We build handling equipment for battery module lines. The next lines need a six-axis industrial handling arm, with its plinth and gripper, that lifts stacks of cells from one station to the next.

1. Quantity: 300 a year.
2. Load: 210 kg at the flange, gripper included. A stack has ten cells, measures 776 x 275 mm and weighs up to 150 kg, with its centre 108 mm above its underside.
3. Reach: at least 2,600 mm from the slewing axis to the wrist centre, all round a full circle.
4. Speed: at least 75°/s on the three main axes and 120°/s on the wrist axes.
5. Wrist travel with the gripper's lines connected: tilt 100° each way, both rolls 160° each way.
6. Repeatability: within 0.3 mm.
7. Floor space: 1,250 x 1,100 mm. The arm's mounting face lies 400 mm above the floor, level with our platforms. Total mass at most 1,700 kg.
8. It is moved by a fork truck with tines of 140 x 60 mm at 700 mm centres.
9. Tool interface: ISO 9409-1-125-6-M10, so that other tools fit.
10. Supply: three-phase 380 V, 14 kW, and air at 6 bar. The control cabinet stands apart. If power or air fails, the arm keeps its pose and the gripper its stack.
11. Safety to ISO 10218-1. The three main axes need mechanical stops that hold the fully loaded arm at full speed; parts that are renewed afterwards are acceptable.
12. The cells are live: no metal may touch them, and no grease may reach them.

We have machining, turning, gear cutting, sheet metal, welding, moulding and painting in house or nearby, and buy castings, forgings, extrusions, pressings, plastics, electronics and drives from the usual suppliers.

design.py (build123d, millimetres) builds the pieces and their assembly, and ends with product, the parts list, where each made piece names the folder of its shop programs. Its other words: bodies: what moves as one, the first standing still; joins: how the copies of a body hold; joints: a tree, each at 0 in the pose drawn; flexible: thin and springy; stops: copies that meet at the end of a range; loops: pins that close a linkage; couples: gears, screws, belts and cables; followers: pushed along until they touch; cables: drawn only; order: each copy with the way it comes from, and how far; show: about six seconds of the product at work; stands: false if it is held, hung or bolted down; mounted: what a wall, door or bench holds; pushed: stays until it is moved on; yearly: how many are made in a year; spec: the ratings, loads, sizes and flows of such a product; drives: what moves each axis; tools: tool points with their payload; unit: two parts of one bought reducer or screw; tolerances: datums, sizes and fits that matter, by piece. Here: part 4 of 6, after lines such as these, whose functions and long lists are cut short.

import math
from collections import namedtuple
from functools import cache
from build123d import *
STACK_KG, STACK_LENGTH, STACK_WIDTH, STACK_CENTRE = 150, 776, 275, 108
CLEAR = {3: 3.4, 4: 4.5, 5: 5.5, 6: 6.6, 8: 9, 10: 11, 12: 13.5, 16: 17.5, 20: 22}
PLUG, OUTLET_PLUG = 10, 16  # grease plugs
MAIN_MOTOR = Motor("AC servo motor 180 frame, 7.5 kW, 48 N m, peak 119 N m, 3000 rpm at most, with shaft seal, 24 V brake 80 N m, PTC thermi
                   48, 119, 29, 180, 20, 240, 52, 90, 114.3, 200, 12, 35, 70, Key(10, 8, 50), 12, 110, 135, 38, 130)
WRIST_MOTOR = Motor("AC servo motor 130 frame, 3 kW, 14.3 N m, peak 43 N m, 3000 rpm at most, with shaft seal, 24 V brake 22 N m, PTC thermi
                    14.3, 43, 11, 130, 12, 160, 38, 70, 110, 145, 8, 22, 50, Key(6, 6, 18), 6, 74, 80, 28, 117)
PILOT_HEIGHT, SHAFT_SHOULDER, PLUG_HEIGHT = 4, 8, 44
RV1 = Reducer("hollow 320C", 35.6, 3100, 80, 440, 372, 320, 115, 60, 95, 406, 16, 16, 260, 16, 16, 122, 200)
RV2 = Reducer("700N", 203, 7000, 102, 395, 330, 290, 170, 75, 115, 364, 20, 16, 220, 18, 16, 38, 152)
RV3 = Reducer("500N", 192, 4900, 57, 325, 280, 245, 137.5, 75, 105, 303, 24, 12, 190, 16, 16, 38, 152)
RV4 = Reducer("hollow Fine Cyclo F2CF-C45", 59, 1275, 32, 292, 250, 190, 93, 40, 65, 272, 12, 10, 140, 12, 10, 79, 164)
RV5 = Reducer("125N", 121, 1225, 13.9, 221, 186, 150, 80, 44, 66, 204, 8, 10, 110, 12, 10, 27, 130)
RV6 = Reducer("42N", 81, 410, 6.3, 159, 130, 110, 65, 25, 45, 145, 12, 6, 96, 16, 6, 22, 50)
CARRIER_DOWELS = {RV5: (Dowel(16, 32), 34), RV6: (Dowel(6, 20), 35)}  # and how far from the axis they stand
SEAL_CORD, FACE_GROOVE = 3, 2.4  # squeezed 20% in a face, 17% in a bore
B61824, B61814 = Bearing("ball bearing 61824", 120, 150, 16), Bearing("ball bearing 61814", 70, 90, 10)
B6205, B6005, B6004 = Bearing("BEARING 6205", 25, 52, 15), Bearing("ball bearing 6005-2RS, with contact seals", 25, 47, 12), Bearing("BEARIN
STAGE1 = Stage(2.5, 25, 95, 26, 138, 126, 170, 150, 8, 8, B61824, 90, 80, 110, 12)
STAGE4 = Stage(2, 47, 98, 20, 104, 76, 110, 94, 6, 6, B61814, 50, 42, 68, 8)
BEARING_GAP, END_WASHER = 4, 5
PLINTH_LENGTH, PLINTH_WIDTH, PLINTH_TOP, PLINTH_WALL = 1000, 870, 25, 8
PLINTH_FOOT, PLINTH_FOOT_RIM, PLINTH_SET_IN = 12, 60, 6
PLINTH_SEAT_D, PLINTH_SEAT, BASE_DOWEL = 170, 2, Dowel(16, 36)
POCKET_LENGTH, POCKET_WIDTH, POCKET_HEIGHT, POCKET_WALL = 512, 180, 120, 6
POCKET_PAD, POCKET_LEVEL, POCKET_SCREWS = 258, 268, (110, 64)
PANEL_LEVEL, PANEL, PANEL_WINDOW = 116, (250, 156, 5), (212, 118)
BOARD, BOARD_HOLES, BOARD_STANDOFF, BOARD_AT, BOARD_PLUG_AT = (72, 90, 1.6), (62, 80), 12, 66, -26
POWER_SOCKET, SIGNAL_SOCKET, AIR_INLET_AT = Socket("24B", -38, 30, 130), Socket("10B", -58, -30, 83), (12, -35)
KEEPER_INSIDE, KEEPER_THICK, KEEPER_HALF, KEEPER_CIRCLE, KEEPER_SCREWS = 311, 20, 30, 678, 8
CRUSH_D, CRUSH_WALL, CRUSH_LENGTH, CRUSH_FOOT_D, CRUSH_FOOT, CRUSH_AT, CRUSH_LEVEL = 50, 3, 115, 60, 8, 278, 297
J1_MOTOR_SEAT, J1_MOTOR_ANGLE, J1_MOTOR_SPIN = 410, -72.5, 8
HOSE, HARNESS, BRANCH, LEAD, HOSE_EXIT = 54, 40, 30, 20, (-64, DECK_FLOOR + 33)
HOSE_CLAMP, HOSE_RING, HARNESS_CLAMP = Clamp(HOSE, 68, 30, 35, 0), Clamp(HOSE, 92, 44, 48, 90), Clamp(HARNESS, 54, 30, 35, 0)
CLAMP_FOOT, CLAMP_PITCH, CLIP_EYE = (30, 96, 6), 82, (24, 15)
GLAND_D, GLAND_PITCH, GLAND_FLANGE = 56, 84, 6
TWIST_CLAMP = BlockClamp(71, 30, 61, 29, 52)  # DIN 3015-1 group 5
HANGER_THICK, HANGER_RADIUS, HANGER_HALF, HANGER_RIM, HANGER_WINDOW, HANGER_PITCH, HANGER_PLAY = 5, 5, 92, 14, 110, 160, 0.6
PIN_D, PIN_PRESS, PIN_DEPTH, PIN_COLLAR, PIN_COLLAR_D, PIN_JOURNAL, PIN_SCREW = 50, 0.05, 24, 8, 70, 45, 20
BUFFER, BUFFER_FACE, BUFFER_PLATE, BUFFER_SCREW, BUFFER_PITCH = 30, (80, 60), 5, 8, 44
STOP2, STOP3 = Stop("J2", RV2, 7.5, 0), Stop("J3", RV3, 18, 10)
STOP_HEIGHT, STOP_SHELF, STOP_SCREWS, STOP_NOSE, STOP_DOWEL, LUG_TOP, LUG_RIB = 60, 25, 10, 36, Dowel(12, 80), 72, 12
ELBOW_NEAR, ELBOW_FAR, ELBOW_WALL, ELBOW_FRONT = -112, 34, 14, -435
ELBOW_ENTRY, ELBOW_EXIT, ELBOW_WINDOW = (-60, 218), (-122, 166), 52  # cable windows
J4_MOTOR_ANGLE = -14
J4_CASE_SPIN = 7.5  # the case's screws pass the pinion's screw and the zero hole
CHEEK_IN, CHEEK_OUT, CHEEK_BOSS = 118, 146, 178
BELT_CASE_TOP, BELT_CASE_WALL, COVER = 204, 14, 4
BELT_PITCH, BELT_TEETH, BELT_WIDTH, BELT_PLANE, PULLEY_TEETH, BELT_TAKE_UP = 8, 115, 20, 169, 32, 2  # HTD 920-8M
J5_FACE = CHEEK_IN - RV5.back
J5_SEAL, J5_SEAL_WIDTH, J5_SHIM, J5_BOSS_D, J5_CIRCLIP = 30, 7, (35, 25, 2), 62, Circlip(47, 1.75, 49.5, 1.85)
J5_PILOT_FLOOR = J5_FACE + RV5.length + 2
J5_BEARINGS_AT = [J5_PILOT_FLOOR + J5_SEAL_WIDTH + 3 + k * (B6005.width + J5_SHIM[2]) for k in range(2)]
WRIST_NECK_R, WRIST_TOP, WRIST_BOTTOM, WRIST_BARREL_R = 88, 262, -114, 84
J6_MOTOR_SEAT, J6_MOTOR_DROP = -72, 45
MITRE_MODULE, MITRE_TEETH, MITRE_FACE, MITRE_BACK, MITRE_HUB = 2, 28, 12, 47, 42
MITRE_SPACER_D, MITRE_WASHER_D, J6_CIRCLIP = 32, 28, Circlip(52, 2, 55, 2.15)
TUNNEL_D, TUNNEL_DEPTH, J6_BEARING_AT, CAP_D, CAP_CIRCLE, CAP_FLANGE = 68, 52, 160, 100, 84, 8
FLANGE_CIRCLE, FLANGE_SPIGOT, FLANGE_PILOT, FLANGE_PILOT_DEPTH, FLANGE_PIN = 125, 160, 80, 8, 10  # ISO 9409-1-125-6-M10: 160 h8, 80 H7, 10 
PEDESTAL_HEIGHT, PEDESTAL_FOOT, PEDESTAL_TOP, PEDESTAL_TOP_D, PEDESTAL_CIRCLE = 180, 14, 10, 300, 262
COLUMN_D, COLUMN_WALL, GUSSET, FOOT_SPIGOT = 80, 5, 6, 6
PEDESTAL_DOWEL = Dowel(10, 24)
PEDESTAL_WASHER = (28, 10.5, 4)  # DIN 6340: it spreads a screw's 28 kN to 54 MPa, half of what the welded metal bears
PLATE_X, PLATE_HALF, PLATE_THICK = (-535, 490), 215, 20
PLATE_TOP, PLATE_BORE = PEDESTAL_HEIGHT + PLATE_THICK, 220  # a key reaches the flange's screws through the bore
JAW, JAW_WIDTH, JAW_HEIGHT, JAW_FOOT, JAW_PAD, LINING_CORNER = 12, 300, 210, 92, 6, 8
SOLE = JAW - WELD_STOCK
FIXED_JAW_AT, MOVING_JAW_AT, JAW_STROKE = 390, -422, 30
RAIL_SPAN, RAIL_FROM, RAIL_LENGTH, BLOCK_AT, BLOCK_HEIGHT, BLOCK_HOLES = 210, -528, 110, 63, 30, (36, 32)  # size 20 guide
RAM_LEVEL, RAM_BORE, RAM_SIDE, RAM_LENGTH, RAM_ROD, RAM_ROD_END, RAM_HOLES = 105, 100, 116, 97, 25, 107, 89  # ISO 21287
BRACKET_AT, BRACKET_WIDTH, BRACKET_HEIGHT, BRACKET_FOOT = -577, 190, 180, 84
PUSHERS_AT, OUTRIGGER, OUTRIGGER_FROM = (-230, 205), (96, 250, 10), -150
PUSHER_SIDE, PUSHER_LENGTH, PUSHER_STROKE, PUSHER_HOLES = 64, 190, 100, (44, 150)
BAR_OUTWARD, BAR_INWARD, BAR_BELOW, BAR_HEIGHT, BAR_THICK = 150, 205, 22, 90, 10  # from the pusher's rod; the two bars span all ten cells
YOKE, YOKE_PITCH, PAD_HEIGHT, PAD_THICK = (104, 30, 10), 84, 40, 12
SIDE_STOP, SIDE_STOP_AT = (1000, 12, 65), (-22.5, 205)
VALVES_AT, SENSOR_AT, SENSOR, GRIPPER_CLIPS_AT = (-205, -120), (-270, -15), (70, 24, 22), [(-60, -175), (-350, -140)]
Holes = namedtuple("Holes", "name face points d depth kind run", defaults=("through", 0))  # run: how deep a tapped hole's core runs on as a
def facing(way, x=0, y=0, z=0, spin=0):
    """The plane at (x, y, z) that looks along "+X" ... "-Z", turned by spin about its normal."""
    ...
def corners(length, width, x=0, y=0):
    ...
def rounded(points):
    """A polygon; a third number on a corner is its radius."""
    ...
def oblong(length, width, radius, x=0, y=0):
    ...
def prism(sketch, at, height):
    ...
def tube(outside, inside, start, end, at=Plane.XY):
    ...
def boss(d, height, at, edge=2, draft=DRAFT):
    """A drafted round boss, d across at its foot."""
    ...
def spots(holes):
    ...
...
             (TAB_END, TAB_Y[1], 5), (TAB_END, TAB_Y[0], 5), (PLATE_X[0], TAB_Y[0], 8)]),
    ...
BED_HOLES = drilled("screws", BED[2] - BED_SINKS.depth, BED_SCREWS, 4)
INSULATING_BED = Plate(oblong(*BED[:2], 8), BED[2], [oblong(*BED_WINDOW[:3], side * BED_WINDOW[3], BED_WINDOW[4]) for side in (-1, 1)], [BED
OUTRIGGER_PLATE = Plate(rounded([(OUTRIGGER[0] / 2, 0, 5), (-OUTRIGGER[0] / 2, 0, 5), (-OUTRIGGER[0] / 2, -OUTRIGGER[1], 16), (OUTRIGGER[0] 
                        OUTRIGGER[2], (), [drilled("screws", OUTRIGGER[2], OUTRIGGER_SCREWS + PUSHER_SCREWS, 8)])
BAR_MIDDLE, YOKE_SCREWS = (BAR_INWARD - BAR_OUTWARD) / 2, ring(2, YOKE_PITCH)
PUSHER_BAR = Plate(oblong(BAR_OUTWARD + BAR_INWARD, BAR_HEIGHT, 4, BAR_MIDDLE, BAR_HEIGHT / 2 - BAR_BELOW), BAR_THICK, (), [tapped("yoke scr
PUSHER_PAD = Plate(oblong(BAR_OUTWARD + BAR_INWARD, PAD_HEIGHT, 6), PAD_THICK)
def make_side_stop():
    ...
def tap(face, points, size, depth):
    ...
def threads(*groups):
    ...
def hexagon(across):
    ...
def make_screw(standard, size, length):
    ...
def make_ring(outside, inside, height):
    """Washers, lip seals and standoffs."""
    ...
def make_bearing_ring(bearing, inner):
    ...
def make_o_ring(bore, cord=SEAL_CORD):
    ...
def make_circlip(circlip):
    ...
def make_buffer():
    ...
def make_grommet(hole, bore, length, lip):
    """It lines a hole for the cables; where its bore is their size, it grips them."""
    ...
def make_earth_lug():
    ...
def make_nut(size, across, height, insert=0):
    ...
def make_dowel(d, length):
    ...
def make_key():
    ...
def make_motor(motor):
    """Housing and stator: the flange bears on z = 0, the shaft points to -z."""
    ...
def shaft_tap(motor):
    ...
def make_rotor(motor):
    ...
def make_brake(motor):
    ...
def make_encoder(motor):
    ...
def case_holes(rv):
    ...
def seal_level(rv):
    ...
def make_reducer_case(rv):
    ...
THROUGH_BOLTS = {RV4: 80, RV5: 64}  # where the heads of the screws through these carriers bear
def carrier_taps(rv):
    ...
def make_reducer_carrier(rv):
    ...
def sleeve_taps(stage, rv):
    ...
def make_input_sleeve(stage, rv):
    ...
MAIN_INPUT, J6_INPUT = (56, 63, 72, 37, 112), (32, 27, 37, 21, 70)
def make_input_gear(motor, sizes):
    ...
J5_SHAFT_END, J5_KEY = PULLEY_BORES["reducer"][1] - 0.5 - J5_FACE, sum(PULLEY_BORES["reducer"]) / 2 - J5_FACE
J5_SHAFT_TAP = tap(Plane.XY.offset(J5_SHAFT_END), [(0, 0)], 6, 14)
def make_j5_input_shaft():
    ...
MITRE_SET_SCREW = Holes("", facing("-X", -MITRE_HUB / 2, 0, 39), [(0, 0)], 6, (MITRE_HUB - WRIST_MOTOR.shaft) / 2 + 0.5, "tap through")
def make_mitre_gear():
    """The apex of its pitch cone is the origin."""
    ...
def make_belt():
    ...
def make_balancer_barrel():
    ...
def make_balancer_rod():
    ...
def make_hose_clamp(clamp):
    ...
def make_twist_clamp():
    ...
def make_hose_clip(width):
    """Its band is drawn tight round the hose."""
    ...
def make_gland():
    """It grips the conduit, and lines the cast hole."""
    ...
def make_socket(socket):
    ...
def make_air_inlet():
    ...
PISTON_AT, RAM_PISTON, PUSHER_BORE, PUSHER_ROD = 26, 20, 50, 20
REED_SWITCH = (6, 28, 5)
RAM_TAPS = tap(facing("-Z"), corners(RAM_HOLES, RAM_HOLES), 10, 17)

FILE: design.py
FLOATING_JOINT, JOINT_STUD = MOVING_JAW_AT - JAW - BRACKET_AT - RAM_ROD_END, 14
PUSHER_TAPS = tap(facing("-Y", 0, -PUSHER_SIDE / 2, PUSHER_LENGTH / 2), corners(*PUSHER_HOLES), 8, 11)


def reed_switches(side, closed):
    """Their seats on a cylinder: one lies over the piston when it is home, the other when it has met the stack."""
    return [facing("+Y", across, side / 2, PISTON_AT + RAM_PISTON / 2 + stroke) for across, stroke in ((-side / 4, 0), (side / 4, closed))]


def make_cylinder(side, length, bore, rod, stroke, closed, taps):
    """An air cylinder along z, with two ports and two reed switches on top."""
    with BuildPart() as barrel:
        extrude(oblong(side, side, 7), length)
        add([boss(14, 12, facing("+Y", 0, side / 2 - 1, z)) for z in (12, length - 12)])
        add([prism(oblong(*REED_SWITCH[:2], 2), seat, REED_SWITCH[2]) for seat in reed_switches(side, closed)])
        add([tube(bore, 0, PISTON_AT, PISTON_AT + RAM_PISTON + stroke), tube(rod + 0.1, 0, PISTON_AT, length)], mode=Mode.SUBTRACT)
        cut_holes([taps])
    return barrel.part


def rod_tap(end, size):
    return tap(Plane.XY.offset(end), [(0, 0)], size, 20)


def make_ram_piston():
    with BuildPart() as piston:
        add([tube(RAM_BORE - 0.1, 0, PISTON_AT, PISTON_AT + RAM_PISTON), tube(RAM_ROD, 0, PISTON_AT, RAM_ROD_END)])
        cut_holes([rod_tap(RAM_ROD_END, 12)])
    return piston.part


def make_floating_joint():
    """It lets the jaw find its own line on the rails; its ball and slide are not drawn"""
    with BuildPart() as joint:
        extrude(hexagon(19), 8)
        add([tube(12, 0, -JOINT_STUD, 0), tube(32, 0, 8, FLOATING_JOINT)])
        cut_holes([rod_tap(FLOATING_JOINT, 12)])
    return joint.part


def make_pusher_piston():
    yoke = Plane.XY.offset(PUSHER_LENGTH + PUSHER_ROD_END - YOKE[2])
    with BuildPart() as piston:
        add([tube(PUSHER_BORE - 0.1, 0, PISTON_AT, PISTON_AT + RAM_PISTON), tube(PUSHER_ROD, 0, PISTON_AT, yoke.origin.Z), prism(oblong(*YOKE[:2], 4), yoke, YOKE[2])])
        cut_holes([Holes("", yoke.offset(YOKE[2]), YOKE_SCREWS, CLEAR[6], YOKE[2])])
    return piston.part


BLOCK_TAPS = Holes("", Plane.XY.offset(BLOCK_HEIGHT), corners(*BLOCK_HOLES), 5, 7.5, "tap")


def make_rail():
    with BuildPart() as rail:
        extrude(facing("+X") * rounded([(10, 0), (10, 8), (8, 10), (10, 12), (10, 18), (-10, 18), (-10, 12), (-8, 10), (-10, 8), (-10, 0)]), RAIL_LENGTH / 2, both=True)
        cut_holes([drilled("", 18, RAIL_HOLES, 5), Holes("", Plane.XY.offset(18), RAIL_HOLES, 9.5, 8, "counterbore")])
    return rail.part


def make_block():
    way = [(10.05, 5), (10.05, 8), (8.05, 10), (10.05, 12), (10.05, 18.05)]
    with BuildPart() as block:
        extrude(facing("+X") * rounded([*way, *((-y, z) for y, z in way[::-1]), (-22, 5), (-22, BLOCK_HEIGHT), (22, BLOCK_HEIGHT), (22, 5)]), 37, both=True)
        cut_holes([BLOCK_TAPS])
    return block.part


def make_valves():
    with BuildPart() as valves:
        extrude(oblong(104, 70, 3), 20)
        with Locations(Plane.XY.offset(20)), GridLocations(22, 0, 3, 1):
            Box(19, 92, 30, align=(Align.CENTER, Align.CENTER, Align.MIN))
        cut_holes([drilled("", 20, VALVE_SCREWS, 5)])
    return valves.part


def make_sensor():
    """It looks through the windows of plate and bed for the stack."""
    with BuildPart() as sensor:
        extrude(oblong(*SENSOR[:2], 3), SENSOR[2])
        add(tube(14, 0, 0, 1, facing("+Z", 9 - SENSOR[0] / 2)), mode=Mode.SUBTRACT)
        cut_holes([drilled("", SENSOR[2], SENSOR_SCREWS, 4)])
    return sensor.part


# ================================================================ where everything goes
def at(link, *planes):
    return [link * plane.location for plane in planes]


def over(link, holes, lift=0):
    """Places over these holes, lifted by the thickness of what the screws clamp."""
    return at(link, *(spot.offset(lift) for spot in spots(holes)))


def point(place, x=0, y=0, z=0):
    return [round(v, 3) for v in (place * Pos(x, y, z)).position]


def way(place, x=0, y=0, z=1):
    return [round(v, 6) for v in (place * Pos(x, y, z)).position - place.position]


FLIP, SEATED = Rot(180, 0, 0), Pos(0, 0, FACE_GROOVE - SEAL_CORD / 2)
CASES = [TURRET * CASE1.location, TURRET * CASE2.location, ELBOW * CASE3.location, COLLAR * CASE4.location, FOREARM * CASE5.location, WRIST * CASE6.location]
CARRIERS = [BASE * OUT1.location, ARM * OUT2.location, ARM * OUT3.location, FOREARM * OUT4.location, WRIST * OUT5.location, TOOL * OUT6.location]
MOTORS = [TURRET * MOTOR1.location, TURRET * MOTOR2.location, ELBOW * MOTOR3.location, COLLAR * MOTOR4.location, FOREARM * MOTOR5.location, WRIST * MOTOR6.location]
# The rotors and sleeves are turned so that their teeth mesh.
ROTORS = [motor * Rot(0, 0, spin) for motor, spin in zip(MOTORS, (J1_MOTOR_ANGLE - J1_MOTOR_SPIN, 0, 0, -90 - J4_MOTOR_ANGLE, 0, 180 / MITRE_TEETH))]
SLEEVE1, SLEEVE4 = CASES[0] * Rot(0, 0, J1_MOTOR_ANGLE), CASES[3] * Rot(0, 0, -J4_MOTOR_ANGLE - J4_CASE_SPIN)
PINION1, PINION4 = ROTORS[0] * Pos(0, 0, -MAIN_MOTOR.shaft_length - 1), ROTORS[3] * Pos(0, 0, -WRIST_MOTOR.shaft_length - 1)
INPUT2, INPUT3 = (ROTORS[k] * Pos(0, 0, -SHAFT_SHOULDER) * FLIP for k in (1, 2))
INPUT6 = WRIST * Pos(0, 0, J6_BEARING_AT + B6205.width)
MOTOR_PULLEY, REDUCER_PULLEY = ROTORS[4] * Pos(0, 0, CHEEK_IN - PULLEY_BORES["motor"][1]) * FLIP, CASES[4] * Pos(0, 0, PULLEY_BORES["reducer"][1] - J5_FACE)
MITRES = [WRIST * Pos(0, 0, -J6_MOTOR_DROP) * FLIP, ROTORS[5] * Pos(0, 0, J6_MOTOR_SEAT)]
MITRE_END = MITRES[1] * Pos(0, 0, MITRE_FRONT) * FLIP
BEARING1, BEARING4 = (sleeve * Pos(0, 0, stage.seat + stage.width + BEARING_GAP) for sleeve, stage in ((SLEEVE1, STAGE1), (SLEEVE4, STAGE4)))
BEARINGS5 = [CASES[4] * Pos(0, 0, level - J5_FACE) for level in J5_BEARINGS_AT]
UPPER_BEARING, LOWER_BEARING, CAP = (WRIST * Pos(0, 0, z) for z in (J6_BEARING_AT, LOWER_BEARING_AT, WRIST_BOTTOM))
PINS = [TURRET * LUG_FACE.location, ARM * CRANK_FACE.location]
EYES = [(pin * Pos(0, 0, (PIN_COLLAR + PIN_TOP) / 2)).position for pin in PINS]
BARREL, ROD = (Plane(origin, Vector(way(PINS[0])).cross(EYES[1] - EYES[0]), EYES[1] - EYES[0]).location for origin in EYES)
PANEL_AT = BASE * PANEL_FACE.location
BOARD_PLACE = PANEL_AT * Pos(BOARD_AT, 0, PANEL[2] - BOARD_STANDOFF) * FLIP
POCKETS = [BASE * Rot(0, 0, turn) * Pos(0, -POCKET_PAD, POCKET_LEVEL) for turn in (0, 180)]
CLIPS = [*at(ELBOW, *ELBOW_CLIPS), FOREARM * FOREARM_CLIP.location, WRIST * WRIST_CLIP.location]
LEAD_CLAMPS = [*at(TURRET, *HEAD_CLIPS), WRIST * WRIST_CLAMP.location, *at(TOOL, *GRIPPER_CLIPS), FOREARM * COIL_CLAMP.location]
CLAMPS, GLANDS = [*at(TURRET, *TURRET_CLAMPS.values()), ARM * ARM_CLAMP.location], [ARM * ARM_GLAND.location, ELBOW * ELBOW_GLAND.location]
PLATE_AT, JAWS = TOOL * Pos(0, 0, PEDESTAL_HEIGHT), (FIXED_JAW, MOVING_JAW)
YOKES = [place * Pos(0, 0, PUSHER_LENGTH + PUSHER_ROD_END) for place in at(TOOL, *PUSHERS)]
BARS = [YOKES[0] * Pos(0, 0, BAR_THICK) * Rot(0, 180, 0), YOKES[1]]
PADS = [yoke * Pos(side * BAR_MIDDLE, 0, BAR_THICK) for yoke, side in zip(YOKES, (-1, 1))]
STOP_PADS = at(TOOL, *(facing("-Y", x + side * BAR_MIDDLE, SIDE_STOP_AT[1] - SIDE_STOP[1] / 2, PLATE_TOP + PUSHER_LEVEL) for x, side in zip(PUSHERS_AT, (1, -1))))
CLAMPED = FIXED_JAW_AT - MOVING_JAW_AT - 2 * JAW_PAD - STACK_LENGTH
SQUARED = round((PADS[0].inverse() * STOP_PADS[0]).position.Z) - 2 * PAD_THICK - STACK_WIDTH
STOPS = {stop: case * Pos(0, 0, stop.rv.front) * FLIP for stop, case in ((STOP2, CASES[1]), (STOP3, CASES[2]))}
SLIDER, KEEPER_AT, CRUSH_FEET = BASE * TRACK.location, BASE * KEEPER_SEAT.location, at(BASE, *ABUTMENTS)
BUFFERS = [STOPS[stop] * holes.face.location for stop in STOPS for holes in buffer_taps(stop)]
TUBE1, TUBE4 = BASE * Pos(BASE_FLANGE.origin), CARRIERS[3] * Pos(0, 0, -J4_TUBE_SEAT)
HANGER = BASE * BASE_FLANGE.location
TWIST_CLAMPS = [HANGER * HANGER_FACE.location, TURRET * TWIST_PAD.location]
EARTHS = [*over(BASE, EARTH_TAP), *over(ARM, ARM_EARTH_TAP)]
J5_WASHER = (18, 10.5, 1.6)  # ISO 7092
FOOT_WASHERS, TOP_WASHERS = over(TOOL, FOOT_HOLES), [PLATE_AT * Pos(x, y, -PEDESTAL_TOP) * FLIP for x, y in PEDESTAL_SCREWS]


def carrier_dowel(k):
    dowel, radius = CARRIER_DOWELS[REDUCERS[k]]
    return CARRIERS[k] * Pos(radius, 0, -dowel.length / 2) * make_dowel(*dowel)


def on_case(k, rv):
    return [CASES[k] * Pos(x, y, rv.front) * FLIP for x, y in case_ring(rv)]


def on_points(place, points, z):
    return [place * Pos(x, y, z) for x, y in points]


def beside_stop(k, stop):
    return on_case(k, stop.rv)[STOP_SCREWS // 2:-STOP_SCREWS // 2]


CAP_SCREW, SUNK_SCREW, SET_SCREW = "ISO4762", "ISO10642", "ISO4026"
# Cap screws are of class 12.9; where their thread or their seat is in aluminium they are tightened as 8.8.
# name: body, standard, size, length, places
SCREWS = {
    "Anchor screw": ("base", CAP_SCREW, 20, 60, over(BASE, ANCHOR_HOLES, 3)),
    "Fork pocket screw": ("base", CAP_SCREW, 16, 25, [place for holes in POCKET_TAPS for place in over(BASE, holes, POCKET_WALL)]),
    "Connector plate screw": ("base", CAP_SCREW, 6, 12, over(BASE, PANEL_TAPS, PANEL[2])),
    "Socket screw": ("base", CAP_SCREW, 4, 10, over(PANEL_AT, SOCKET_TAPS, 4)),
    "Board screw": ("base", CAP_SCREW, 3, 8, on_points(BOARD_PLACE, corners(*BOARD_HOLES), BOARD[2])),
    "Cable tube screw": ("base", CAP_SCREW, 6, 16, over(BASE, TUBE_TAPS, TUBE_FLANGE)),
    "Hanger screw, thread lock": ("base", CAP_SCREW, 6, 16, over(BASE, HANGER_TAPS, HANGER_THICK)),
    "Lower twist clamp screw, thread lock": ("base", CAP_SCREW, 6, 70, over(HANGER, HANGER_CLAMP_TAPS, TWIST_CLAMP.height)),
    "Upper twist clamp screw, thread lock": ("turret", CAP_SCREW, 6, 70, over(TURRET, twist_clamp_taps(TWIST_PAD), TWIST_CLAMP.height)),
    "Earth screw, thread lock": ("base", CAP_SCREW, 6, 10, over(BASE, EARTH_TAP, 1)),
    "Arm earth screw, thread lock": ("lower arm", CAP_SCREW, 6, 12, over(ARM, ARM_EARTH_TAP, 1)),
    "Keeper screw": ("base", CAP_SCREW, 12, 40, over(BASE, KEEPER_TAPS, KEEPER_THICK)),
    "Crush tube screw, thread lock": ("base", CAP_SCREW, 10, 20, [foot * Pos(0, 0, CRUSH_FOOT) for foot in CRUSH_FEET]),
    "J1 carrier screw": ("base", CAP_SCREW, 16, 60, over(BASE, OUT1_HOLES)),
    "J1 case screw": ("turret", CAP_SCREW, 16, 60, on_case(0, RV1)),
    "J1 gear screw, thread lock": ("J1 input", CAP_SCREW, 8, 30, over(SLEEVE1 * Pos(0, 0, STAGE1.seat), gear_holes(STAGE1))),
    "J1 motor screw": ("turret", CAP_SCREW, 12, 35, over(TURRET, MOTOR1_TAPS, MAIN_MOTOR.flange)),
    "J1 pinion screw, thread lock": ("J1 rotor", CAP_SCREW, 12, 30, [PINION1 * FLIP * Pos(0, 0, END_WASHER)]),
    "J2 case screw": ("turret", CAP_SCREW, 16, 65, beside_stop(1, STOP2)),
    "J2 stop screw": ("turret", CAP_SCREW, 16, 90, over(STOPS[STOP2], stop_holes(STOP2))),
    "J2 buffer screw, thread lock": ("turret", CAP_SCREW, BUFFER_SCREW, 20, [place for holes in buffer_taps(STOP2) for place in over(STOPS[STOP2], holes, BUFFER_PLATE)]),
    "J2 carrier screw": ("lower arm", CAP_SCREW, 16, 65, over(ARM, OUT2_HOLES)),
    "J2 motor screw, thread sealant": ("turret", CAP_SCREW, 12, 40, over(TURRET, MOTOR2_TAPS, MAIN_MOTOR.flange)),
    "J2 input screw, thread lock": ("J2 rotor", CAP_SCREW, 12, 70, [INPUT2 * Pos(0, 0, MAIN_INPUT[-1])]),
    "J3 case screw": ("elbow", CAP_SCREW, 12, 55, beside_stop(2, STOP3)),
    "J3 stop screw": ("elbow", CAP_SCREW, 12, 80, over(STOPS[STOP3], stop_holes(STOP3))),
    "J3 buffer screw, thread lock": ("elbow", CAP_SCREW, BUFFER_SCREW, 20, [place for holes in buffer_taps(STOP3) for place in over(STOPS[STOP3], holes, BUFFER_PLATE)]),
    "J3 carrier screw": ("lower arm", CAP_SCREW, 16, 65, over(ARM, OUT3_HOLES)),
    "J3 motor screw, thread sealant": ("elbow", CAP_SCREW, 12, 40, over(ELBOW, MOTOR3_TAPS, MAIN_MOTOR.flange)),
    "J3 input screw, thread lock": ("J3 rotor", CAP_SCREW, 12, 70, [INPUT3 * Pos(0, 0, MAIN_INPUT[-1])]),
    "Gear case screw": ("elbow", CAP_SCREW, 10, 30, over(COLLAR, COLLAR_HOLES)),

    "J4 case screw": ("elbow", CAP_SCREW, 10, 40, on_case(3, RV4)),
    "J4 carrier screw": ("forearm", CAP_SCREW, 10, 100, on_points(CARRIERS[3], out_ring(RV4), THROUGH_BOLTS[RV4])),
    "J4 gear screw, thread lock": ("J4 input", CAP_SCREW, 6, 20, over(SLEEVE4 * Pos(0, 0, STAGE4.seat), gear_holes(STAGE4))),
    "J4 motor screw": ("elbow", CAP_SCREW, 8, 25, over(COLLAR, MOTOR4_TAPS, WRIST_MOTOR.flange)),
    "J4 pinion screw, thread lock": ("J4 rotor", CAP_SCREW, 6, 16, [PINION4 * FLIP * Pos(0, 0, END_WASHER)]),
    "J5 case screw": ("forearm", CAP_SCREW, 10, 45, over(FOREARM, CASE5_HOLES, J5_WASHER[2])),
    "J5 carrier screw": ("wrist", CAP_SCREW, 10, 80, on_points(CARRIERS[4], out_ring(RV5), THROUGH_BOLTS[RV5])),
    "J5 motor screw": ("forearm", CAP_SCREW, 8, 50, on_points(MOTORS[4], motor_holes(WRIST_MOTOR), WRIST_MOTOR.flange)),
    "Motor pulley screw, thread lock": ("J5 rotor", CAP_SCREW, 6, 16, [MOTOR_PULLEY * Pos(0, 0, END_WASHER)]),
    "Reducer pulley screw, thread lock": ("J5 input", CAP_SCREW, 6, 16, [REDUCER_PULLEY * Pos(0, 0, END_WASHER)]),
    "Belt cover screw": ("forearm", CAP_SCREW, 5, 12, over(FOREARM, COVER_TAPS, COVER)),
    "J6 case screw": ("wrist", CAP_SCREW, 6, 30, on_case(5, RV6)),
    "J6 motor screw": ("wrist", CAP_SCREW, 8, 25, over(WRIST, MOTOR6_TAPS, WRIST_MOTOR.flange)),
    "J6 input screw, thread lock": ("J6 input", CAP_SCREW, 6, 55, [INPUT6 * Pos(0, 0, J6_INPUT[-1])]),
    "Shaft set screw, thread lock": ("J6 input", SET_SCREW, 6, 8, over(MITRES[0], MITRE_SET_SCREW, -2.01)),
    "Motor set screw, thread lock": ("J6 rotor", SET_SCREW, 6, 8, over(MITRES[1], MITRE_SET_SCREW, -2.01)),
    "Mitre end screw, thread lock": ("J6 rotor", SUNK_SCREW, 6, 16, [MITRE_END * Pos(0, 0, END_WASHER)]),
    "Bearing cap screw": ("wrist", CAP_SCREW, 6, 16, over(CAP, CAP_HOLES)),
    "Flange screw, thread lock": ("tool", CAP_SCREW, RV6.out_screw, 20, over(TOOL, FLANGE_HOLES)),
    "Lug pin screw, thread lock": ("turret", CAP_SCREW, PIN_SCREW, 100, [PINS[0] * Pos(0, 0, PIN_TOP + PIN_WASHER[2])]),
    "Crank pin screw, thread lock": ("lower arm", CAP_SCREW, PIN_SCREW, 100, [PINS[1] * Pos(0, 0, PIN_TOP + PIN_WASHER[2])]),
    "Hose clamp screw": ("turret", CAP_SCREW, 6, 16, [place for holes in TURRET_CLAMP_TAPS for place in over(TURRET, holes, CLAMP_FOOT[2])]),
    "Arm clamp screw": ("lower arm", CAP_SCREW, 6, 16, over(ARM, ARM_CLAMP_TAPS, CLAMP_FOOT[2]) + over(ARM, ARM_GLAND_TAPS, GLAND_FLANGE)),
    "Elbow gland screw": ("elbow", CAP_SCREW, 6, 16, over(ELBOW, ELBOW_GLAND_TAPS, GLAND_FLANGE)),
    "Turret clip screw": ("turret", CAP_SCREW, 6, 12, [place * Pos(0, 0, 3) for place in LEAD_CLAMPS[:2]]),
    "Elbow clip screw": ("elbow", CAP_SCREW, 6, 12, [place * Pos(0, 0, 3) for place in CLIPS[:2]]),
    "Forearm clip screw": ("forearm", CAP_SCREW, 6, 12, [place * Pos(0, 0, 3) for place in (CLIPS[2], LEAD_CLAMPS[5])]),
    "Wrist clip screw": ("wrist", CAP_SCREW, 6, 12, [place * Pos(0, 0, 3) for place in (CLIPS[3], LEAD_CLAMPS[2])]),
    "Gripper clip screw": ("tool", CAP_SCREW, 6, 12, [place * Pos(0, 0, 3) for place in LEAD_CLAMPS[3:5]]),
    "Drain screw": ("forearm", CAP_SCREW, 10, 12, over(FOREARM, DRAIN_TAP)),
    "Base grease plug, thread sealant": ("base", SET_SCREW, OUTLET_PLUG, 16, over(BASE, J1_OUTLET)),
    "Turret grease plug, thread sealant": ("turret", SET_SCREW, PLUG, 10, over(TURRET, J1_PLUGS) + over(TURRET, J2_PLUGS)),
    "Arm grease plug, thread sealant": ("lower arm", SET_SCREW, PLUG, 10, [place for holes in ARM_PLUGS for place in over(ARM, holes)]),
    "Elbow grease plug, thread sealant": ("elbow", SET_SCREW, PLUG, 10, over(ELBOW, J3_PLUGS)),
    "J4 grease plug, thread sealant": ("elbow", SET_SCREW, PLUG, 10, [place for holes in J4_PLUGS for place in over(COLLAR, holes, -2)]),
    "J5 grease plug, thread sealant": ("forearm", SET_SCREW, PLUG, 10, over(FOREARM, J5_INLET, -4)),
    "Forearm grease plug, thread sealant": ("forearm", SET_SCREW, PLUG, 10, over(FOREARM, J4_OUTLET, -4)),
    "Wrist grease plug, thread sealant": ("wrist", SET_SCREW, PLUG, 10, over(WRIST, J6_PLUG) + over(WRIST, J5_OUTLET, -1)),
    "Flange grease plug, thread sealant": ("tool", SET_SCREW, PLUG, 10, over(TOOL, FLANGE_PLUG)),
    "Fixture hole plug": ("forearm", SET_SCREW, PLUG, 10, [place * Pos(0, 0, -FOREARM_PLUGS.depth) * FLIP for place in over(FOREARM, FOREARM_PLUGS)]),
    "Pedestal foot screw, thread lock": ("tool", CAP_SCREW, 10, 40, [place * Pos(0, 0, PEDESTAL_WASHER[2]) for place in FOOT_WASHERS]),
    "Pedestal top screw": ("tool", CAP_SCREW, 10, 30, [place * Pos(0, 0, PEDESTAL_WASHER[2]) for place in TOP_WASHERS]),
    "Bed screw": ("tool", CAP_SCREW, 4, 16, over(TOOL * BED_AT.location, BED_HOLES)),
    "Fixed jaw screw": ("tool", CAP_SCREW, 5, 25, on_points(TOOL * FIXED_JAW.location, JAW_SCREWS, SOLE)),
    "Moving jaw screw": ("jaw", CAP_SCREW, 5, 18, on_points(TOOL * MOVING_JAW.location, JAW_SCREWS, SOLE)),
    "Rail screw": ("tool", CAP_SCREW, 5, 25, [place for rail in at(TOOL, *RAILS) for place in on_points(rail, RAIL_HOLES, 10)]),
    "Bracket screw": ("tool", CAP_SCREW, 8, 30, on_points(TOOL * BRACKET.location, BRACKET_SCREWS, SOLE)),
    "Ram screw": ("tool", CAP_SCREW, 10, 25, [place * FLIP for place in on_points(TOOL * upright(BRACKET), RAM_SCREWS, 0)]),
    "Ram rod screw, thread lock": ("jaw", SUNK_SCREW, 12, 25, [TOOL * upright(MOVING_JAW) * Pos(0, RAM_OVER_JAW, JAW)]),
    "Outrigger screw": ("tool", CAP_SCREW, 8, 25, [place for plate in at(TOOL, *OUTRIGGERS) for place in on_points(plate, OUTRIGGER_SCREWS, OUTRIGGER[2])]),
    "Pusher screw": ("tool", CAP_SCREW, 8, 20, [place * FLIP for plate in at(TOOL, *OUTRIGGERS) for place in on_points(plate, PUSHER_SCREWS, 0)]),
    "Left pad screw, thread lock": ("left pusher", CAP_SCREW, 6, 18, [place * FLIP for place in on_points(YOKES[0], YOKE_SCREWS, -YOKE[2])]),
    "Right pad screw, thread lock": ("right pusher", CAP_SCREW, 6, 18, [place * FLIP for place in on_points(YOKES[1], YOKE_SCREWS, -YOKE[2])]),
    "Side stop screw": ("tool", CAP_SCREW, 6, 35, over(TOOL * SIDE_STOP_FOOT.location, SIDE_STOP_TAPS, PLATE_THICK)),
    "Sensor screw": ("tool", CAP_SCREW, 4, 30, on_points(TOOL * SENSOR_FACE.location, SENSOR_SCREWS, SENSOR[2])),
    "Valve screw": ("tool", CAP_SCREW, 5, 30, on_points(TOOL * VALVES.location, VALVE_SCREWS, 20)),
}
NUTS = [place * FLIP for place in on_points(MOTORS[4], motor_holes(WRIST_MOTOR), CHEEK_IN - SCREW_FLOOR)]
REDUCERS = [RV1, RV2, RV3, RV4, RV5, RV6]


def screws(name):
    _, standard, size, length, places = SCREWS[name]
    return each(places, make_screw(standard, size, length))


def each(places, piece):
    return [place * piece for place in places]


def carrier_seal(k):
    return CARRIERS[k] * SEATED * make_o_ring(REDUCERS[k].face_seal)


def case_seal(k):
    return CASES[k] * Pos(0, 0, seal_level(REDUCERS[k])) * make_o_ring(REDUCERS[k].body - 5)


if __name__ == "__main__":
    wall_level = PLINTH_FOOT + WALL_HEIGHT / 2
    assembly = Compound(children=[
        Pos() * make_plate(PLINTH_FOOT_PLATE),  # Plinth foot-1
        *each([facing("+Y", 0, y, wall_level).location for y in (-WALL_Y, WALL_Y - PLINTH_WALL)], make_plate(PLINTH_SIDE)),  # Plinth side
        *each([facing("+X", x, 0, wall_level).location for x in (-WALL_X, WALL_X - PLINTH_WALL)], make_plate(PLINTH_END)),  # Plinth end
        Pos(0, 0, PLINTH_FOOT + WALL_HEIGHT) * make_plinth_top(),  # Plinth top-1
        *each(on_points(BASE, PLINTH_DOWELS.points, BASE_DOWEL_HOLE.depth - 2 - BASE_DOWEL.length), make_dowel(*BASE_DOWEL)),  # Base dowel
        BASE * make_base(),  # Base-1
        *each(over(BASE, ANCHOR_HOLES), make_ring(37, 21, 3)),  # Anchor washer
        *each(POCKETS, make_fork_pocket()),  # Fork pocket
        PANEL_AT * make_plate(CONNECTOR_PLATE),  # Connector plate-1
        PANEL_AT * Pos(POWER_SOCKET.x, POWER_SOCKET.y, PANEL[2]) * make_socket(POWER_SOCKET),  # Power socket-1
        PANEL_AT * Pos(SIGNAL_SOCKET.x, SIGNAL_SOCKET.y, PANEL[2]) * make_socket(SIGNAL_SOCKET),  # Signal socket-1
        PANEL_AT * Pos(*AIR_INLET_AT, PANEL[2]) * make_air_inlet(),  # Air inlet-1
        PANEL_AT * Pos(*AIR_INLET_AT, -8) * make_nut(16, 24, 8),  # Air inlet nut-1
        *each([place * FLIP for place in over(PANEL_AT, STANDOFFS)], make_ring(4.2, 3, BOARD_STANDOFF)),  # Standoff
        BOARD_PLACE * make_plate(BATTERY_BOARD),  # Battery board-1
        TUBE1 * make_j1_cable_tube(),  # J1 cable tube-1
        TUBE1 * Pos(0, 0, TUBE_GROOVE[0] + TUBE_GROOVE[1] / 2) * make_o_ring(STAGE1.tube - 5),  # Cable tube seal-1
        TUBE1 * Pos(0, 0, J1_TUBE_LENGTH) * FLIP * make_grommet(STAGE1.tube_bore, TUBE_MOUTH, 30, 5),  # Harness grommet-1
        HANGER * make_clamp_hanger(),  # Clamp hanger-1
        *each(TWIST_CLAMPS, make_twist_clamp()),  # Twist clamp
        *each(EARTHS, make_earth_lug()),  # Earth lug
        SLIDER * make_j1_stop(),  # J1 stop-1
        KEEPER_AT * make_plate(KEEPER),  # J1 stop keeper-1
        *each(CRUSH_FEET, make_plate(CRUSH_TUBE_FOOT)),  # Crush tube foot
        *each([foot * Pos(0, 0, CRUSH_FOOT) for foot in CRUSH_FEET], make_crush_tube()),  # Crush tube
        TURRET * make_turret(),  # Turret-1
        CASES[0] * make_reducer_case(RV1),  # J1 reducer case-1
        CARRIERS[0] * make_reducer_carrier(RV1),  # J1 reducer carrier-1
        SLEEVE1 * make_input_sleeve(STAGE1, RV1),  # J1 input sleeve-1
        case_seal(0),  # J1 case seal-1
        carrier_seal(0),  # J1 carrier seal-1
        SLEEVE1 * Pos(0, 0, STAGE1.seat) * make_centre_gear(STAGE1),  # J1 centre gear-1
        BEARING1 * make_bearing_ring(B61824, inner=True),  # J1 bearing inner ring-1
        BEARING1 * make_bearing_ring(B61824, inner=False),  # J1 bearing outer ring-1
        TURRET * Pos(0, 0, J1_SEAL_AT + 0.5) * make_ring(STAGE1.seal, STAGE1.tube - 0.4, STAGE1.seal_width - 0.5),  # J1 lip seal-1
        PINION1 * make_pinion(STAGE1, MAIN_MOTOR),  # J1 pinion-1
        PINION1 * FLIP * make_plate(LARGE_WASHER),  # Large end washer-1
        *each(MOTORS[:3], make_motor(MAIN_MOTOR)),  # Main motor
        *each(ROTORS[:3], make_rotor(MAIN_MOTOR)),  # Main rotor
        *each(MOTORS[:3], make_brake(MAIN_MOTOR)),  # Main brake
        *each(MOTORS[:3], make_encoder(MAIN_MOTOR)),  # Main encoder
        *each([motor * FLIP * SEATED for motor in MOTORS[:3]], make_o_ring(MAIN_MOTOR.seal)),  # Main motor seal
        CLAMPS[0] * make_hose_clamp(HOSE_CLAMP),  # Hose clamp-1
        CLAMPS[1] * make_hose_clamp(HOSE_RING),  # Hose ring-1
        *each(CLAMPS[2:], make_hose_clamp(HARNESS_CLAMP)),  # Harness clamp
        *each(GLANDS, make_gland()),  # Harness gland
        *each(LEAD_CLAMPS, make_hose_clip(14)),  # Lead clamp
        CASES[1] * make_reducer_case(RV2),  # J2 reducer case-1
        CARRIERS[1] * make_reducer_carrier(RV2),  # J2 reducer carrier-1
        INPUT2 * make_input_gear(MAIN_MOTOR, MAIN_INPUT),  # J2 input gear-1
        case_seal(1),  # J2 case seal-1
        carrier_seal(1),  # J2 carrier seal-1
        STOPS[STOP2] * make_stop(STOP2),  # J2 stop-1
        *each(BUFFERS, make_buffer()),  # Buffer
        *each([over(STOPS[stop], stop_dowel(stop))[0] * FLIP for stop in STOPS], make_dowel(*STOP_DOWEL)),  # Stop dowel
        ARM * make_lower_arm(),  # Lower arm-1
        *each(PINS, make_balancer_pin()),  # Balancer pin
        *each([pin * Pos(0, 0, PIN_TOP) for pin in PINS], make_ring(*PIN_WASHER)),  # Pin washer
        BARREL * make_balancer_barrel(),  # Balancer barrel-1
        ROD * make_balancer_rod(),  # Balancer rod-1
        ELBOW * make_elbow_housing(),  # Elbow housing-1
        CASES[2] * make_reducer_case(RV3),  # J3 reducer case-1
        CARRIERS[2] * make_reducer_carrier(RV3),  # J3 reducer carrier-1
        INPUT3 * make_input_gear(MAIN_MOTOR, MAIN_INPUT),  # J3 input gear-1
        case_seal(2),  # J3 case seal-1
        carrier_seal(2),  # J3 carrier seal-1
        STOPS[STOP3] * make_stop(STOP3),  # J3 stop-1
        *each(CLIPS, make_hose_clip(8)),  # Hose clip
        ELBOW * ELBOW_GROMMET.location * FLIP * make_grommet(ELBOW_WINDOW - 3, BRANCH, ELBOW_WALL, 4),  # Elbow grommet-1
        COLLAR * make_gear_case(),  # Gear case-1
        *each(on_points(COLLAR, COLLAR_DOWELS, -COLLAR_DOWEL.length / 2), make_dowel(*COLLAR_DOWEL)),  # Gear case dowel
        *each(on_points(COLLAR, COLLAR_SCREWS, COLLAR_SEALS.depth - SCREW_SEAL[1] / 2), make_o_ring(*SCREW_SEAL)),  # Gear case seal
        CASES[3] * make_reducer_case(RV4),  # J4 reducer case-1
        CARRIERS[3] * make_reducer_carrier(RV4),  # J4 reducer carrier-1
        SLEEVE4 * make_input_sleeve(STAGE4, RV4),  # J4 input sleeve-1
        case_seal(3),  # J4 case seal-1
        carrier_seal(3),  # J4 carrier seal-1
        SLEEVE4 * Pos(0, 0, STAGE4.seat) * make_centre_gear(STAGE4),  # J4 centre gear-1
        BEARING4 * make_bearing_ring(B61814, inner=True),  # J4 bearing inner ring-1
        BEARING4 * make_bearing_ring(B61814, inner=False),  # J4 bearing outer ring-1
        COLLAR * Pos(0, 0, 0.5) * make_ring(STAGE4.seal, STAGE4.tube - 0.4, STAGE4.seal_width - 0.5),  # J4 lip seal-1
        PINION4 * make_pinion(STAGE4, WRIST_MOTOR),  # J4 pinion-1
        *each([PINION4 * FLIP, MOTOR_PULLEY, REDUCER_PULLEY], make_plate(SMALL_WASHER)),  # Small end washer
        *each(MOTORS[3:], make_motor(WRIST_MOTOR)),  # Wrist motor
        *each(ROTORS[3:], make_rotor(WRIST_MOTOR)),  # Wrist rotor
        *each(MOTORS[3:], make_brake(WRIST_MOTOR)),  # Wrist brake
        *each(MOTORS[3:], make_encoder(WRIST_MOTOR)),  # Wrist encoder
        *each([motor * FLIP * SEATED for motor in MOTORS[3::2]], make_o_ring(WRIST_MOTOR.seal)),  # Wrist motor seal
        FOREARM * make_forearm(),  # Forearm-1
        TUBE4 * make_j4_cable_tube(),  # J4 cable tube-1
        TUBE4 * make_grommet(STAGE4.tube_bore, LEAD + 12, 24, 0),  # J4 grommet-1
        CASES[4] * make_reducer_case(RV5),  # J5 reducer case-1
        CARRIERS[4] * make_reducer_carrier(RV5),  # J5 reducer carrier-1
        CASES[4] * make_j5_input_shaft(),  # J5 input shaft-1
        case_seal(4),  # J5 case seal-1
        carrier_seal(4),  # J5 carrier seal-1
        carrier_dowel(4),  # J5 dowel-1
        *each(over(FOREARM, CASE5_HOLES), make_ring(*J5_WASHER)),  # J5 case washer
        *each(BEARINGS5, make_bearing_ring(B6005, inner=True)),  # J5 bearing inner ring
        *each(BEARINGS5, make_bearing_ring(B6005, inner=False)),  # J5 bearing outer ring
        BEARINGS5[0] * Pos(0, 0, B6005.width) * make_ring(*J5_SHIM),  # J5 shim-1

        FOREARM * J5_CIRCLIP_SEAT.floor.location * make_circlip(J5_CIRCLIP),  # J5 circlip-1
        CASES[4] * Pos(0, 0, J5_PILOT_FLOOR + 1 - J5_FACE) * make_ring(B6005.outside, J5_SEAL - 0.4, J5_SEAL_WIDTH),  # J5 lip seal-1
        MOTOR_PULLEY * make_pulley("motor"),  # Motor pulley-1
        REDUCER_PULLEY * make_pulley("reducer"),  # Reducer pulley-1
        FOREARM * facing("+Y", y=BELT_PLANE).location * make_belt(),  # Belt-1
        *each(NUTS, make_ring(16, 8.4, 1.6)),  # J5 motor washer
        *each([place * Pos(0, 0, 1.6) for place in NUTS], make_nut(8, 13, 6.8, 2.4)),  # J5 motor nut
        FOREARM * COVER_FACE.location * make_plate(BELT_COVER),  # Belt cover-1
        WRIST * make_wrist_body(),  # Wrist body-1
        WRIST * make_j6_shaft(),  # J6 shaft-1
        *each([*(WRIST * Pos(0, 0, z) for z in J6_KEYS), CASES[4] * Pos(0, 0, J5_KEY)], make_key()),  # Key
        *each(MITRES, make_mitre_gear()),  # Mitre gear
        MITRES[1] * Pos(0, 0, MITRE_BACK) * make_mitre_spacer(),  # Mitre spacer-1
        MITRE_END * make_plate(MITRE_WASHER),  # Mitre washer-1
        UPPER_BEARING * make_bearing_ring(B6205, inner=True),  # Upper bearing inner ring-1
        UPPER_BEARING * make_bearing_ring(B6205, inner=False),  # Upper bearing outer ring-1
        WRIST * J6_CIRCLIP_SEAT.floor.location * make_circlip(J6_CIRCLIP),  # Circlip-1
        LOWER_BEARING * make_bearing_ring(B6004, inner=True),  # Lower bearing inner ring-1
        LOWER_BEARING * make_bearing_ring(B6004, inner=False),  # Lower bearing outer ring-1
        CAP * make_bearing_cap(),  # Bearing cap-1
        CAP * Pos(0, 0, CAP_GROOVE[0] + CAP_GROOVE[1] / 2) * make_o_ring(TUNNEL_D - 5),  # Bearing cap seal-1
        CASES[5] * make_reducer_case(RV6),  # J6 reducer case-1
        CARRIERS[5] * make_reducer_carrier(RV6),  # J6 reducer carrier-1
        INPUT6 * make_input_gear(WRIST_MOTOR, J6_INPUT),  # J6 input gear-1
        case_seal(5),  # J6 case seal-1
        carrier_seal(5),  # J6 carrier seal-1
        TOOL * make_tool_flange(),  # Tool flange-1
        carrier_dowel(5),  # Flange dowel-1
        TOOL * Pos(*FLANGE_PIN_HOLE.points[0], -FLANGE_PIN_HOLE.depth) * make_dowel(FLANGE_PIN, 20),  # Flange pin-1
        TOOL * make_pedestal_foot(),  # Pedestal foot-1
        TOOL * Pos(0, 0, PEDESTAL_FOOT) * make_pedestal_column(),  # Pedestal column-1
        *each([TOOL * Rot(0, 0, 60 * k) * facing("-Y", 0, GUSSET / 2, PEDESTAL_FOOT).location for k in range(6)], make_plate(PEDESTAL_GUSSET)),  # Pedestal gusset
        PLATE_AT * Pos(0, 0, -PEDESTAL_TOP) * make_plate(PEDESTAL_DISC),  # Pedestal top-1
        *each(on_points(PLATE_AT, PEDESTAL_DOWELS, 2 - PEDESTAL_TOP), make_dowel(*PEDESTAL_DOWEL)),  # Pedestal dowel
        *each(FOOT_WASHERS + TOP_WASHERS, make_ring(*PEDESTAL_WASHER)),  # Pedestal washer
        PLATE_AT * make_plate(GRIPPER_PLATE),  # Gripper plate-1
        TOOL * BED_AT.location * make_plate(INSULATING_BED),  # Insulating bed-1
        *each(at(TOOL, *JAWS), make_plate(JAW_SOLE)),  # Jaw sole
        *each([TOOL * upright(jaw) for jaw in JAWS], make_plate(JAW_UPRIGHT)),  # Jaw
        *each([TOOL * place for jaw in JAWS for place in gussets(jaw, JAW_WIDTH)], make_plate(JAW_GUSSET)),  # Jaw gusset
        *each([TOOL * upright(jaw) * Pos(0, 0, JAW) for jaw in JAWS], make_plate(JAW_LINING)),  # Jaw lining
        *each(at(TOOL, *RAILS), make_rail()),  # Rail
        *each(at(TOOL, *BLOCKS), make_block()),  # Rail block
        TOOL * BRACKET.location * make_plate(BRACKET_SOLE),  # Bracket sole-1
        TOOL * upright(BRACKET) * make_plate(BRACKET_UPRIGHT),  # Bracket upright-1
        *each([TOOL * place for place in gussets(BRACKET, BRACKET_WIDTH)], make_plate(BRACKET_GUSSET)),  # Bracket gusset
        TOOL * RAM.location * make_cylinder(RAM_SIDE, RAM_LENGTH, RAM_BORE, RAM_ROD, JAW_STROKE, CLAMPED, RAM_TAPS),  # Ram barrel-1
        TOOL * RAM.location * make_ram_piston(),  # Ram piston-1
        TOOL * RAM.location * Pos(0, 0, RAM_ROD_END) * make_floating_joint(),  # Floating joint-1
        *each(at(TOOL, *OUTRIGGERS), make_plate(OUTRIGGER_PLATE)),  # Outrigger
        *each(at(TOOL, *PUSHERS), make_cylinder(PUSHER_SIDE, PUSHER_LENGTH, PUSHER_BORE, PUSHER_ROD, PUSHER_STROKE, SQUARED, PUSHER_TAPS)),  # Pusher barrel
        *each(at(TOOL, *PUSHERS), make_pusher_piston()),  # Pusher piston
        *each(BARS, make_plate(PUSHER_BAR)),  # Pusher bar
        TOOL * SIDE_STOP_FOOT.location * make_side_stop(),  # Side stop-1
        *each(PADS + STOP_PADS, make_plate(PUSHER_PAD)),  # Pusher pad
        TOOL * VALVES.location * make_valves(),  # Valve block-1
        TOOL * SENSOR_FACE.location * make_sensor(),  # Stack sensor-1
        *screws("Anchor screw"),  # Anchor screw
        *screws("Fork pocket screw"),  # Fork pocket screw
        *screws("Connector plate screw"),  # Connector plate screw
        *screws("Socket screw"),  # Socket screw
        *screws("Board screw"),  # Board screw
        *screws("Cable tube screw"),  # Cable tube screw
        *screws("Hanger screw, thread lock"),  # Hanger screw, thread lock
        *screws("Lower twist clamp screw, thread lock"),  # Lower twist clamp screw, thread lock
        *screws("Upper twist clamp screw, thread lock"),  # Upper twist clamp screw, thread lock
        *screws("Earth screw, thread lock"),  # Earth screw, thread lock
        *screws("Arm earth screw, thread lock"),  # Arm earth screw, thread lock
        *screws("Keeper screw"),  # Keeper screw
        *screws("Crush tube screw, thread lock"),  # Crush tube screw, thread lock
        *screws("J1 carrier screw"),  # J1 carrier screw
        *screws("J1 case screw"),  # J1 case screw
        *screws("J1 gear screw, thread lock"),  # J1 gear screw, thread lock
        *screws("J1 motor screw"),  # J1 motor screw
        *screws("J1 pinion screw, thread lock"),  # J1 pinion screw, thread lock
        *screws("J2 case screw"),  # J2 case screw
        *screws("J2 stop screw"),  # J2 stop screw
        *screws("J2 buffer screw, thread lock"),  # J2 buffer screw, thread lock
        *screws("J2 carrier screw"),  # J2 carrier screw
        *screws("J2 motor screw, thread sealant"),  # J2 motor screw, thread sealant
        *screws("J2 input screw, thread lock"),  # J2 input screw, thread lock
        *screws("J3 case screw"),  # J3 case screw
        *screws("J3 stop screw"),  # J3 stop screw
        *screws("J3 buffer screw, thread lock"),  # J3 buffer screw, thread lock
        *screws("J3 carrier screw"),  # J3 carrier screw
        *screws("J3 motor screw, thread sealant"),  # J3 motor screw, thread sealant
        *screws("J3 input screw, thread lock"),  # J3 input screw, thread lock
        *screws("Gear case screw"),  # Gear case screw
        *screws("J4 case screw"),  # J4 case screw
        *screws("J4 carrier screw"),  # J4 carrier screw
        *screws("J4 gear screw, thread lock"),  # J4 gear screw, thread lock
        *screws("J4 motor screw"),  # J4 motor screw
        *screws("J4 pinion screw, thread lock"),  # J4 pinion screw, thread lock
        *screws("J5 case screw"),  # J5 case screw
        *screws("J5 carrier screw"),  # J5 carrier screw
        *screws("J5 motor screw"),  # J5 motor screw
        *screws("Motor pulley screw, thread lock"),  # Motor pulley screw, thread lock
        *screws("Reducer pulley screw, thread lock"),  # Reducer pulley screw, thread lock
        *screws("Belt cover screw"),  # Belt cover screw
        *screws("J6 case screw"),  # J6 case screw
        *screws("J6 motor screw"),  # J6 motor screw
        *screws("J6 input screw, thread lock"),  # J6 input screw, thread lock
        *screws("Shaft set screw, thread lock"),  # Shaft set screw, thread lock
        *screws("Motor set screw, thread lock"),  # Motor set screw, thread lock
        *screws("Mitre end screw, thread lock"),  # Mitre end screw, thread lock
        *screws("Bearing cap screw"),  # Bearing cap screw
        *screws("Flange screw, thread lock"),  # Flange screw, thread lock
        *screws("Lug pin screw, thread lock"),  # Lug pin screw, thread lock
        *screws("Crank pin screw, thread lock"),  # Crank pin screw, thread lock
        *screws("Hose clamp screw"),  # Hose clamp screw
        *screws("Arm clamp screw"),  # Arm clamp screw
        *screws("Elbow gland screw"),  # Elbow gland screw
        *screws("Turret clip screw"),  # Turret clip screw
        *screws("Elbow clip screw"),  # Elbow clip screw
        *screws("Forearm clip screw"),  # Forearm clip screw
        *screws("Wrist clip screw"),  # Wrist clip screw
        *screws("Gripper clip screw"),  # Gripper clip screw
        *screws("Drain screw"),  # Drain screw
        *screws("Base grease plug, thread sealant"),  # Base grease plug, thread sealant
        *screws("Turret grease plug, thread sealant"),  # Turret grease plug, thread sealant
        *screws("Arm grease plug, thread sealant"),  # Arm grease plug, thread sealant
        *screws("Elbow grease plug, thread sealant"),  # Elbow grease plug, thread sealant
        *screws("J4 grease plug, thread sealant"),  # J4 grease plug, thread sealant
        *screws("J5 grease plug, thread sealant"),  # J5 grease plug, thread sealant
        *screws("Forearm grease plug, thread sealant"),  # Forearm grease plug, thread sealant
        *screws("Wrist grease plug, thread sealant"),  # Wrist grease plug, thread sealant
        *screws("Flange grease plug, thread sealant"),  # Flange grease plug, thread sealant
        *screws("Fixture hole plug"),  # Fixture hole plug
        *screws("Pedestal foot screw, thread lock"),  # Pedestal foot screw, thread lock
        *screws("Pedestal top screw"),  # Pedestal top screw
        *screws("Bed screw"),  # Bed screw
        *screws("Fixed jaw screw"),  # Fixed jaw screw
        *screws("Moving jaw screw"),  # Moving jaw screw
        *screws("Rail screw"),  # Rail screw
        *screws("Bracket screw"),  # Bracket screw
        *screws("Ram screw"),  # Ram screw
        *screws("Ram rod screw, thread lock"),  # Ram rod screw, thread lock
        *screws("Outrigger screw"),  # Outrigger screw
        *screws("Pusher screw"),  # Pusher screw
        *screws("Left pad screw, thread lock"),  # Left pad screw, thread lock
        *screws("Right pad screw, thread lock"),  # Right pad screw, thread lock
        *screws("Side stop screw"),  # Side stop screw
        *screws("Sensor screw"),  # Sensor screw
        *screws("Valve screw"),  # Valve screw
    ])


# ================================================================ the product
YELLOW, BLACK, GREY, WHITE = "#e8a600 paint", "black paint", "#9a9d9c paint", "#dcdedb paint"
IRON, CAST_LIGHT, STEEL, LIGHT, LAMINATE, RUBBER = "ductile iron", "aluminium A356", "mild steel S235", "aluminium 6061-T6", "phenolic laminate", "rubber NBR"
GEAR_STEEL, SHAFT_STEEL, STOP_STEEL, PULLEY_ALLOY = "case-hardening steel 16MnCr5", "alloy steel 42CrMo4", "structural steel S355", "aluminium 7075-T6"
# The iron is EN-GJS-500-7, stress relieved; the A356 is solution treated and aged to T6 before it is milled; the 42CrMo4 is bought tempered.
MADE = [
    (STEEL, GREY, ["Plinth foot", "Plinth side", "Plinth end", "Plinth top"]),
    (LIGHT, GREY, ["Pedestal foot", "Pedestal column", "Pedestal gusset", "Pedestal top"]),
    (STOP_STEEL, "blackened steel", ["J1 stop", "J1 stop keeper"]),
    (STOP_STEEL, YELLOW, ["J2 stop", "J3 stop"]),
    (STEEL, BLACK, ["Fork pocket", "Connector plate", "Clamp hanger", "Crush tube", "Crush tube foot"]),
    (STEEL, "steel", ["J1 cable tube", "J4 cable tube"]),
    (STEEL, "zinc steel", ["Large end washer", "Small end washer", "Mitre washer"]),
    (IRON, BLACK, ["Base"]),
    (IRON, YELLOW, ["Turret", "Lower arm"]),
    (CAST_LIGHT, YELLOW, ["Elbow housing", "Gear case", "Forearm", "Wrist body"]),
    (GEAR_STEEL, "steel", ["J1 centre gear", "J1 pinion", "J4 centre gear", "J4 pinion"]),
    (SHAFT_STEEL, "steel", ["J6 shaft", "Mitre spacer"]),
    (SHAFT_STEEL, "blackened steel", ["Tool flange", "Balancer pin"]),
    (PULLEY_ALLOY, "aluminium", ["Motor pulley", "Reducer pulley"]),
    (LIGHT, YELLOW, ["Belt cover", "Bearing cap"]),
    (LIGHT, WHITE, ["Gripper plate", "Outrigger", "Jaw sole", "Jaw gusset", "Bracket sole", "Bracket upright", "Bracket gusset"]),
    # 2 mm of sprayed polyurethane rubber, not drawn, on the faces towards the stack and over their top and side edges.
    # It also covers the front ends of the jaws' soles.
    # Masked are the gap between jaws and side stop over the moving jaw's whole stroke, the bars' undersides, and all that is screwed or bonded
    (LIGHT, "black rubber", ["Jaw", "Side stop", "Pusher bar"]),
    (LAMINATE, "#c9c48a plastic", ["Insulating bed", "Pusher pad"]),
    (RUBBER, "black rubber", ["Jaw lining"]),
    ("FR4", "green plastic", ["Battery board"]),
]
INPUTS = ["J1 input sleeve", "J2 input gear", "J3 input gear", "J4 input sleeve", "J5 input shaft", "J6 input gear"]


def bought(name, finish="steel", material="steel", kg=None, *taps):
    return {"bought": name, "finish": finish, "material": material, **({"grams": round(1000 * kg)} if kg else {}), **({"threads": threads(*taps)} if taps else {})}


def motor_pieces(title, motor):
    return {f"{title} motor": bought(motor.name, BLACK, "steel", 0.62 * motor.kg), f"{title} rotor": bought(motor.name, "steel", "steel", 0.25 * motor.kg, shaft_tap(motor)),
            f"{title} brake": bought(motor.name, "steel", "steel", 0.1 * motor.kg), f"{title} encoder": bought(motor.name, BLACK, "aluminium", 0.03 * motor.kg),
            f"{title} motor seal": o_ring(motor.seal)}


def reducer_pieces(k, rv):
    name = f"cycloidal reducer {rv.size}, ratio {rv.ratio}, {rv.rated} N m, with main bearings and output seal"
    input_taps = {RV1: [sleeve_taps(STAGE1, RV1)], RV4: [sleeve_taps(STAGE4, RV4)], RV5: [J5_SHAFT_TAP]}.get(rv, [])
    return {f"J{k + 1} reducer case": bought(name, BLACK if rv in (RV1, RV6) else YELLOW, "steel", 0.4 * rv.kg, *[case_holes(rv)] * (rv is RV5)),
            f"J{k + 1} reducer carrier": bought(name, YELLOW if rv in (RV4, RV5) else "steel", "steel", 0.58 * rv.kg, *[carrier_taps(rv)] * (rv not in THROUGH_BOLTS)),
            INPUTS[k]: bought(name, "steel", "steel", None, *input_taps), f"J{k + 1} case seal": o_ring(rv.body - 5), f"J{k + 1} carrier seal": o_ring(rv.face_seal)}


def o_ring(bore, cord=SEAL_CORD):
    return {"bought": f"ORING {bore}x{cord}"}
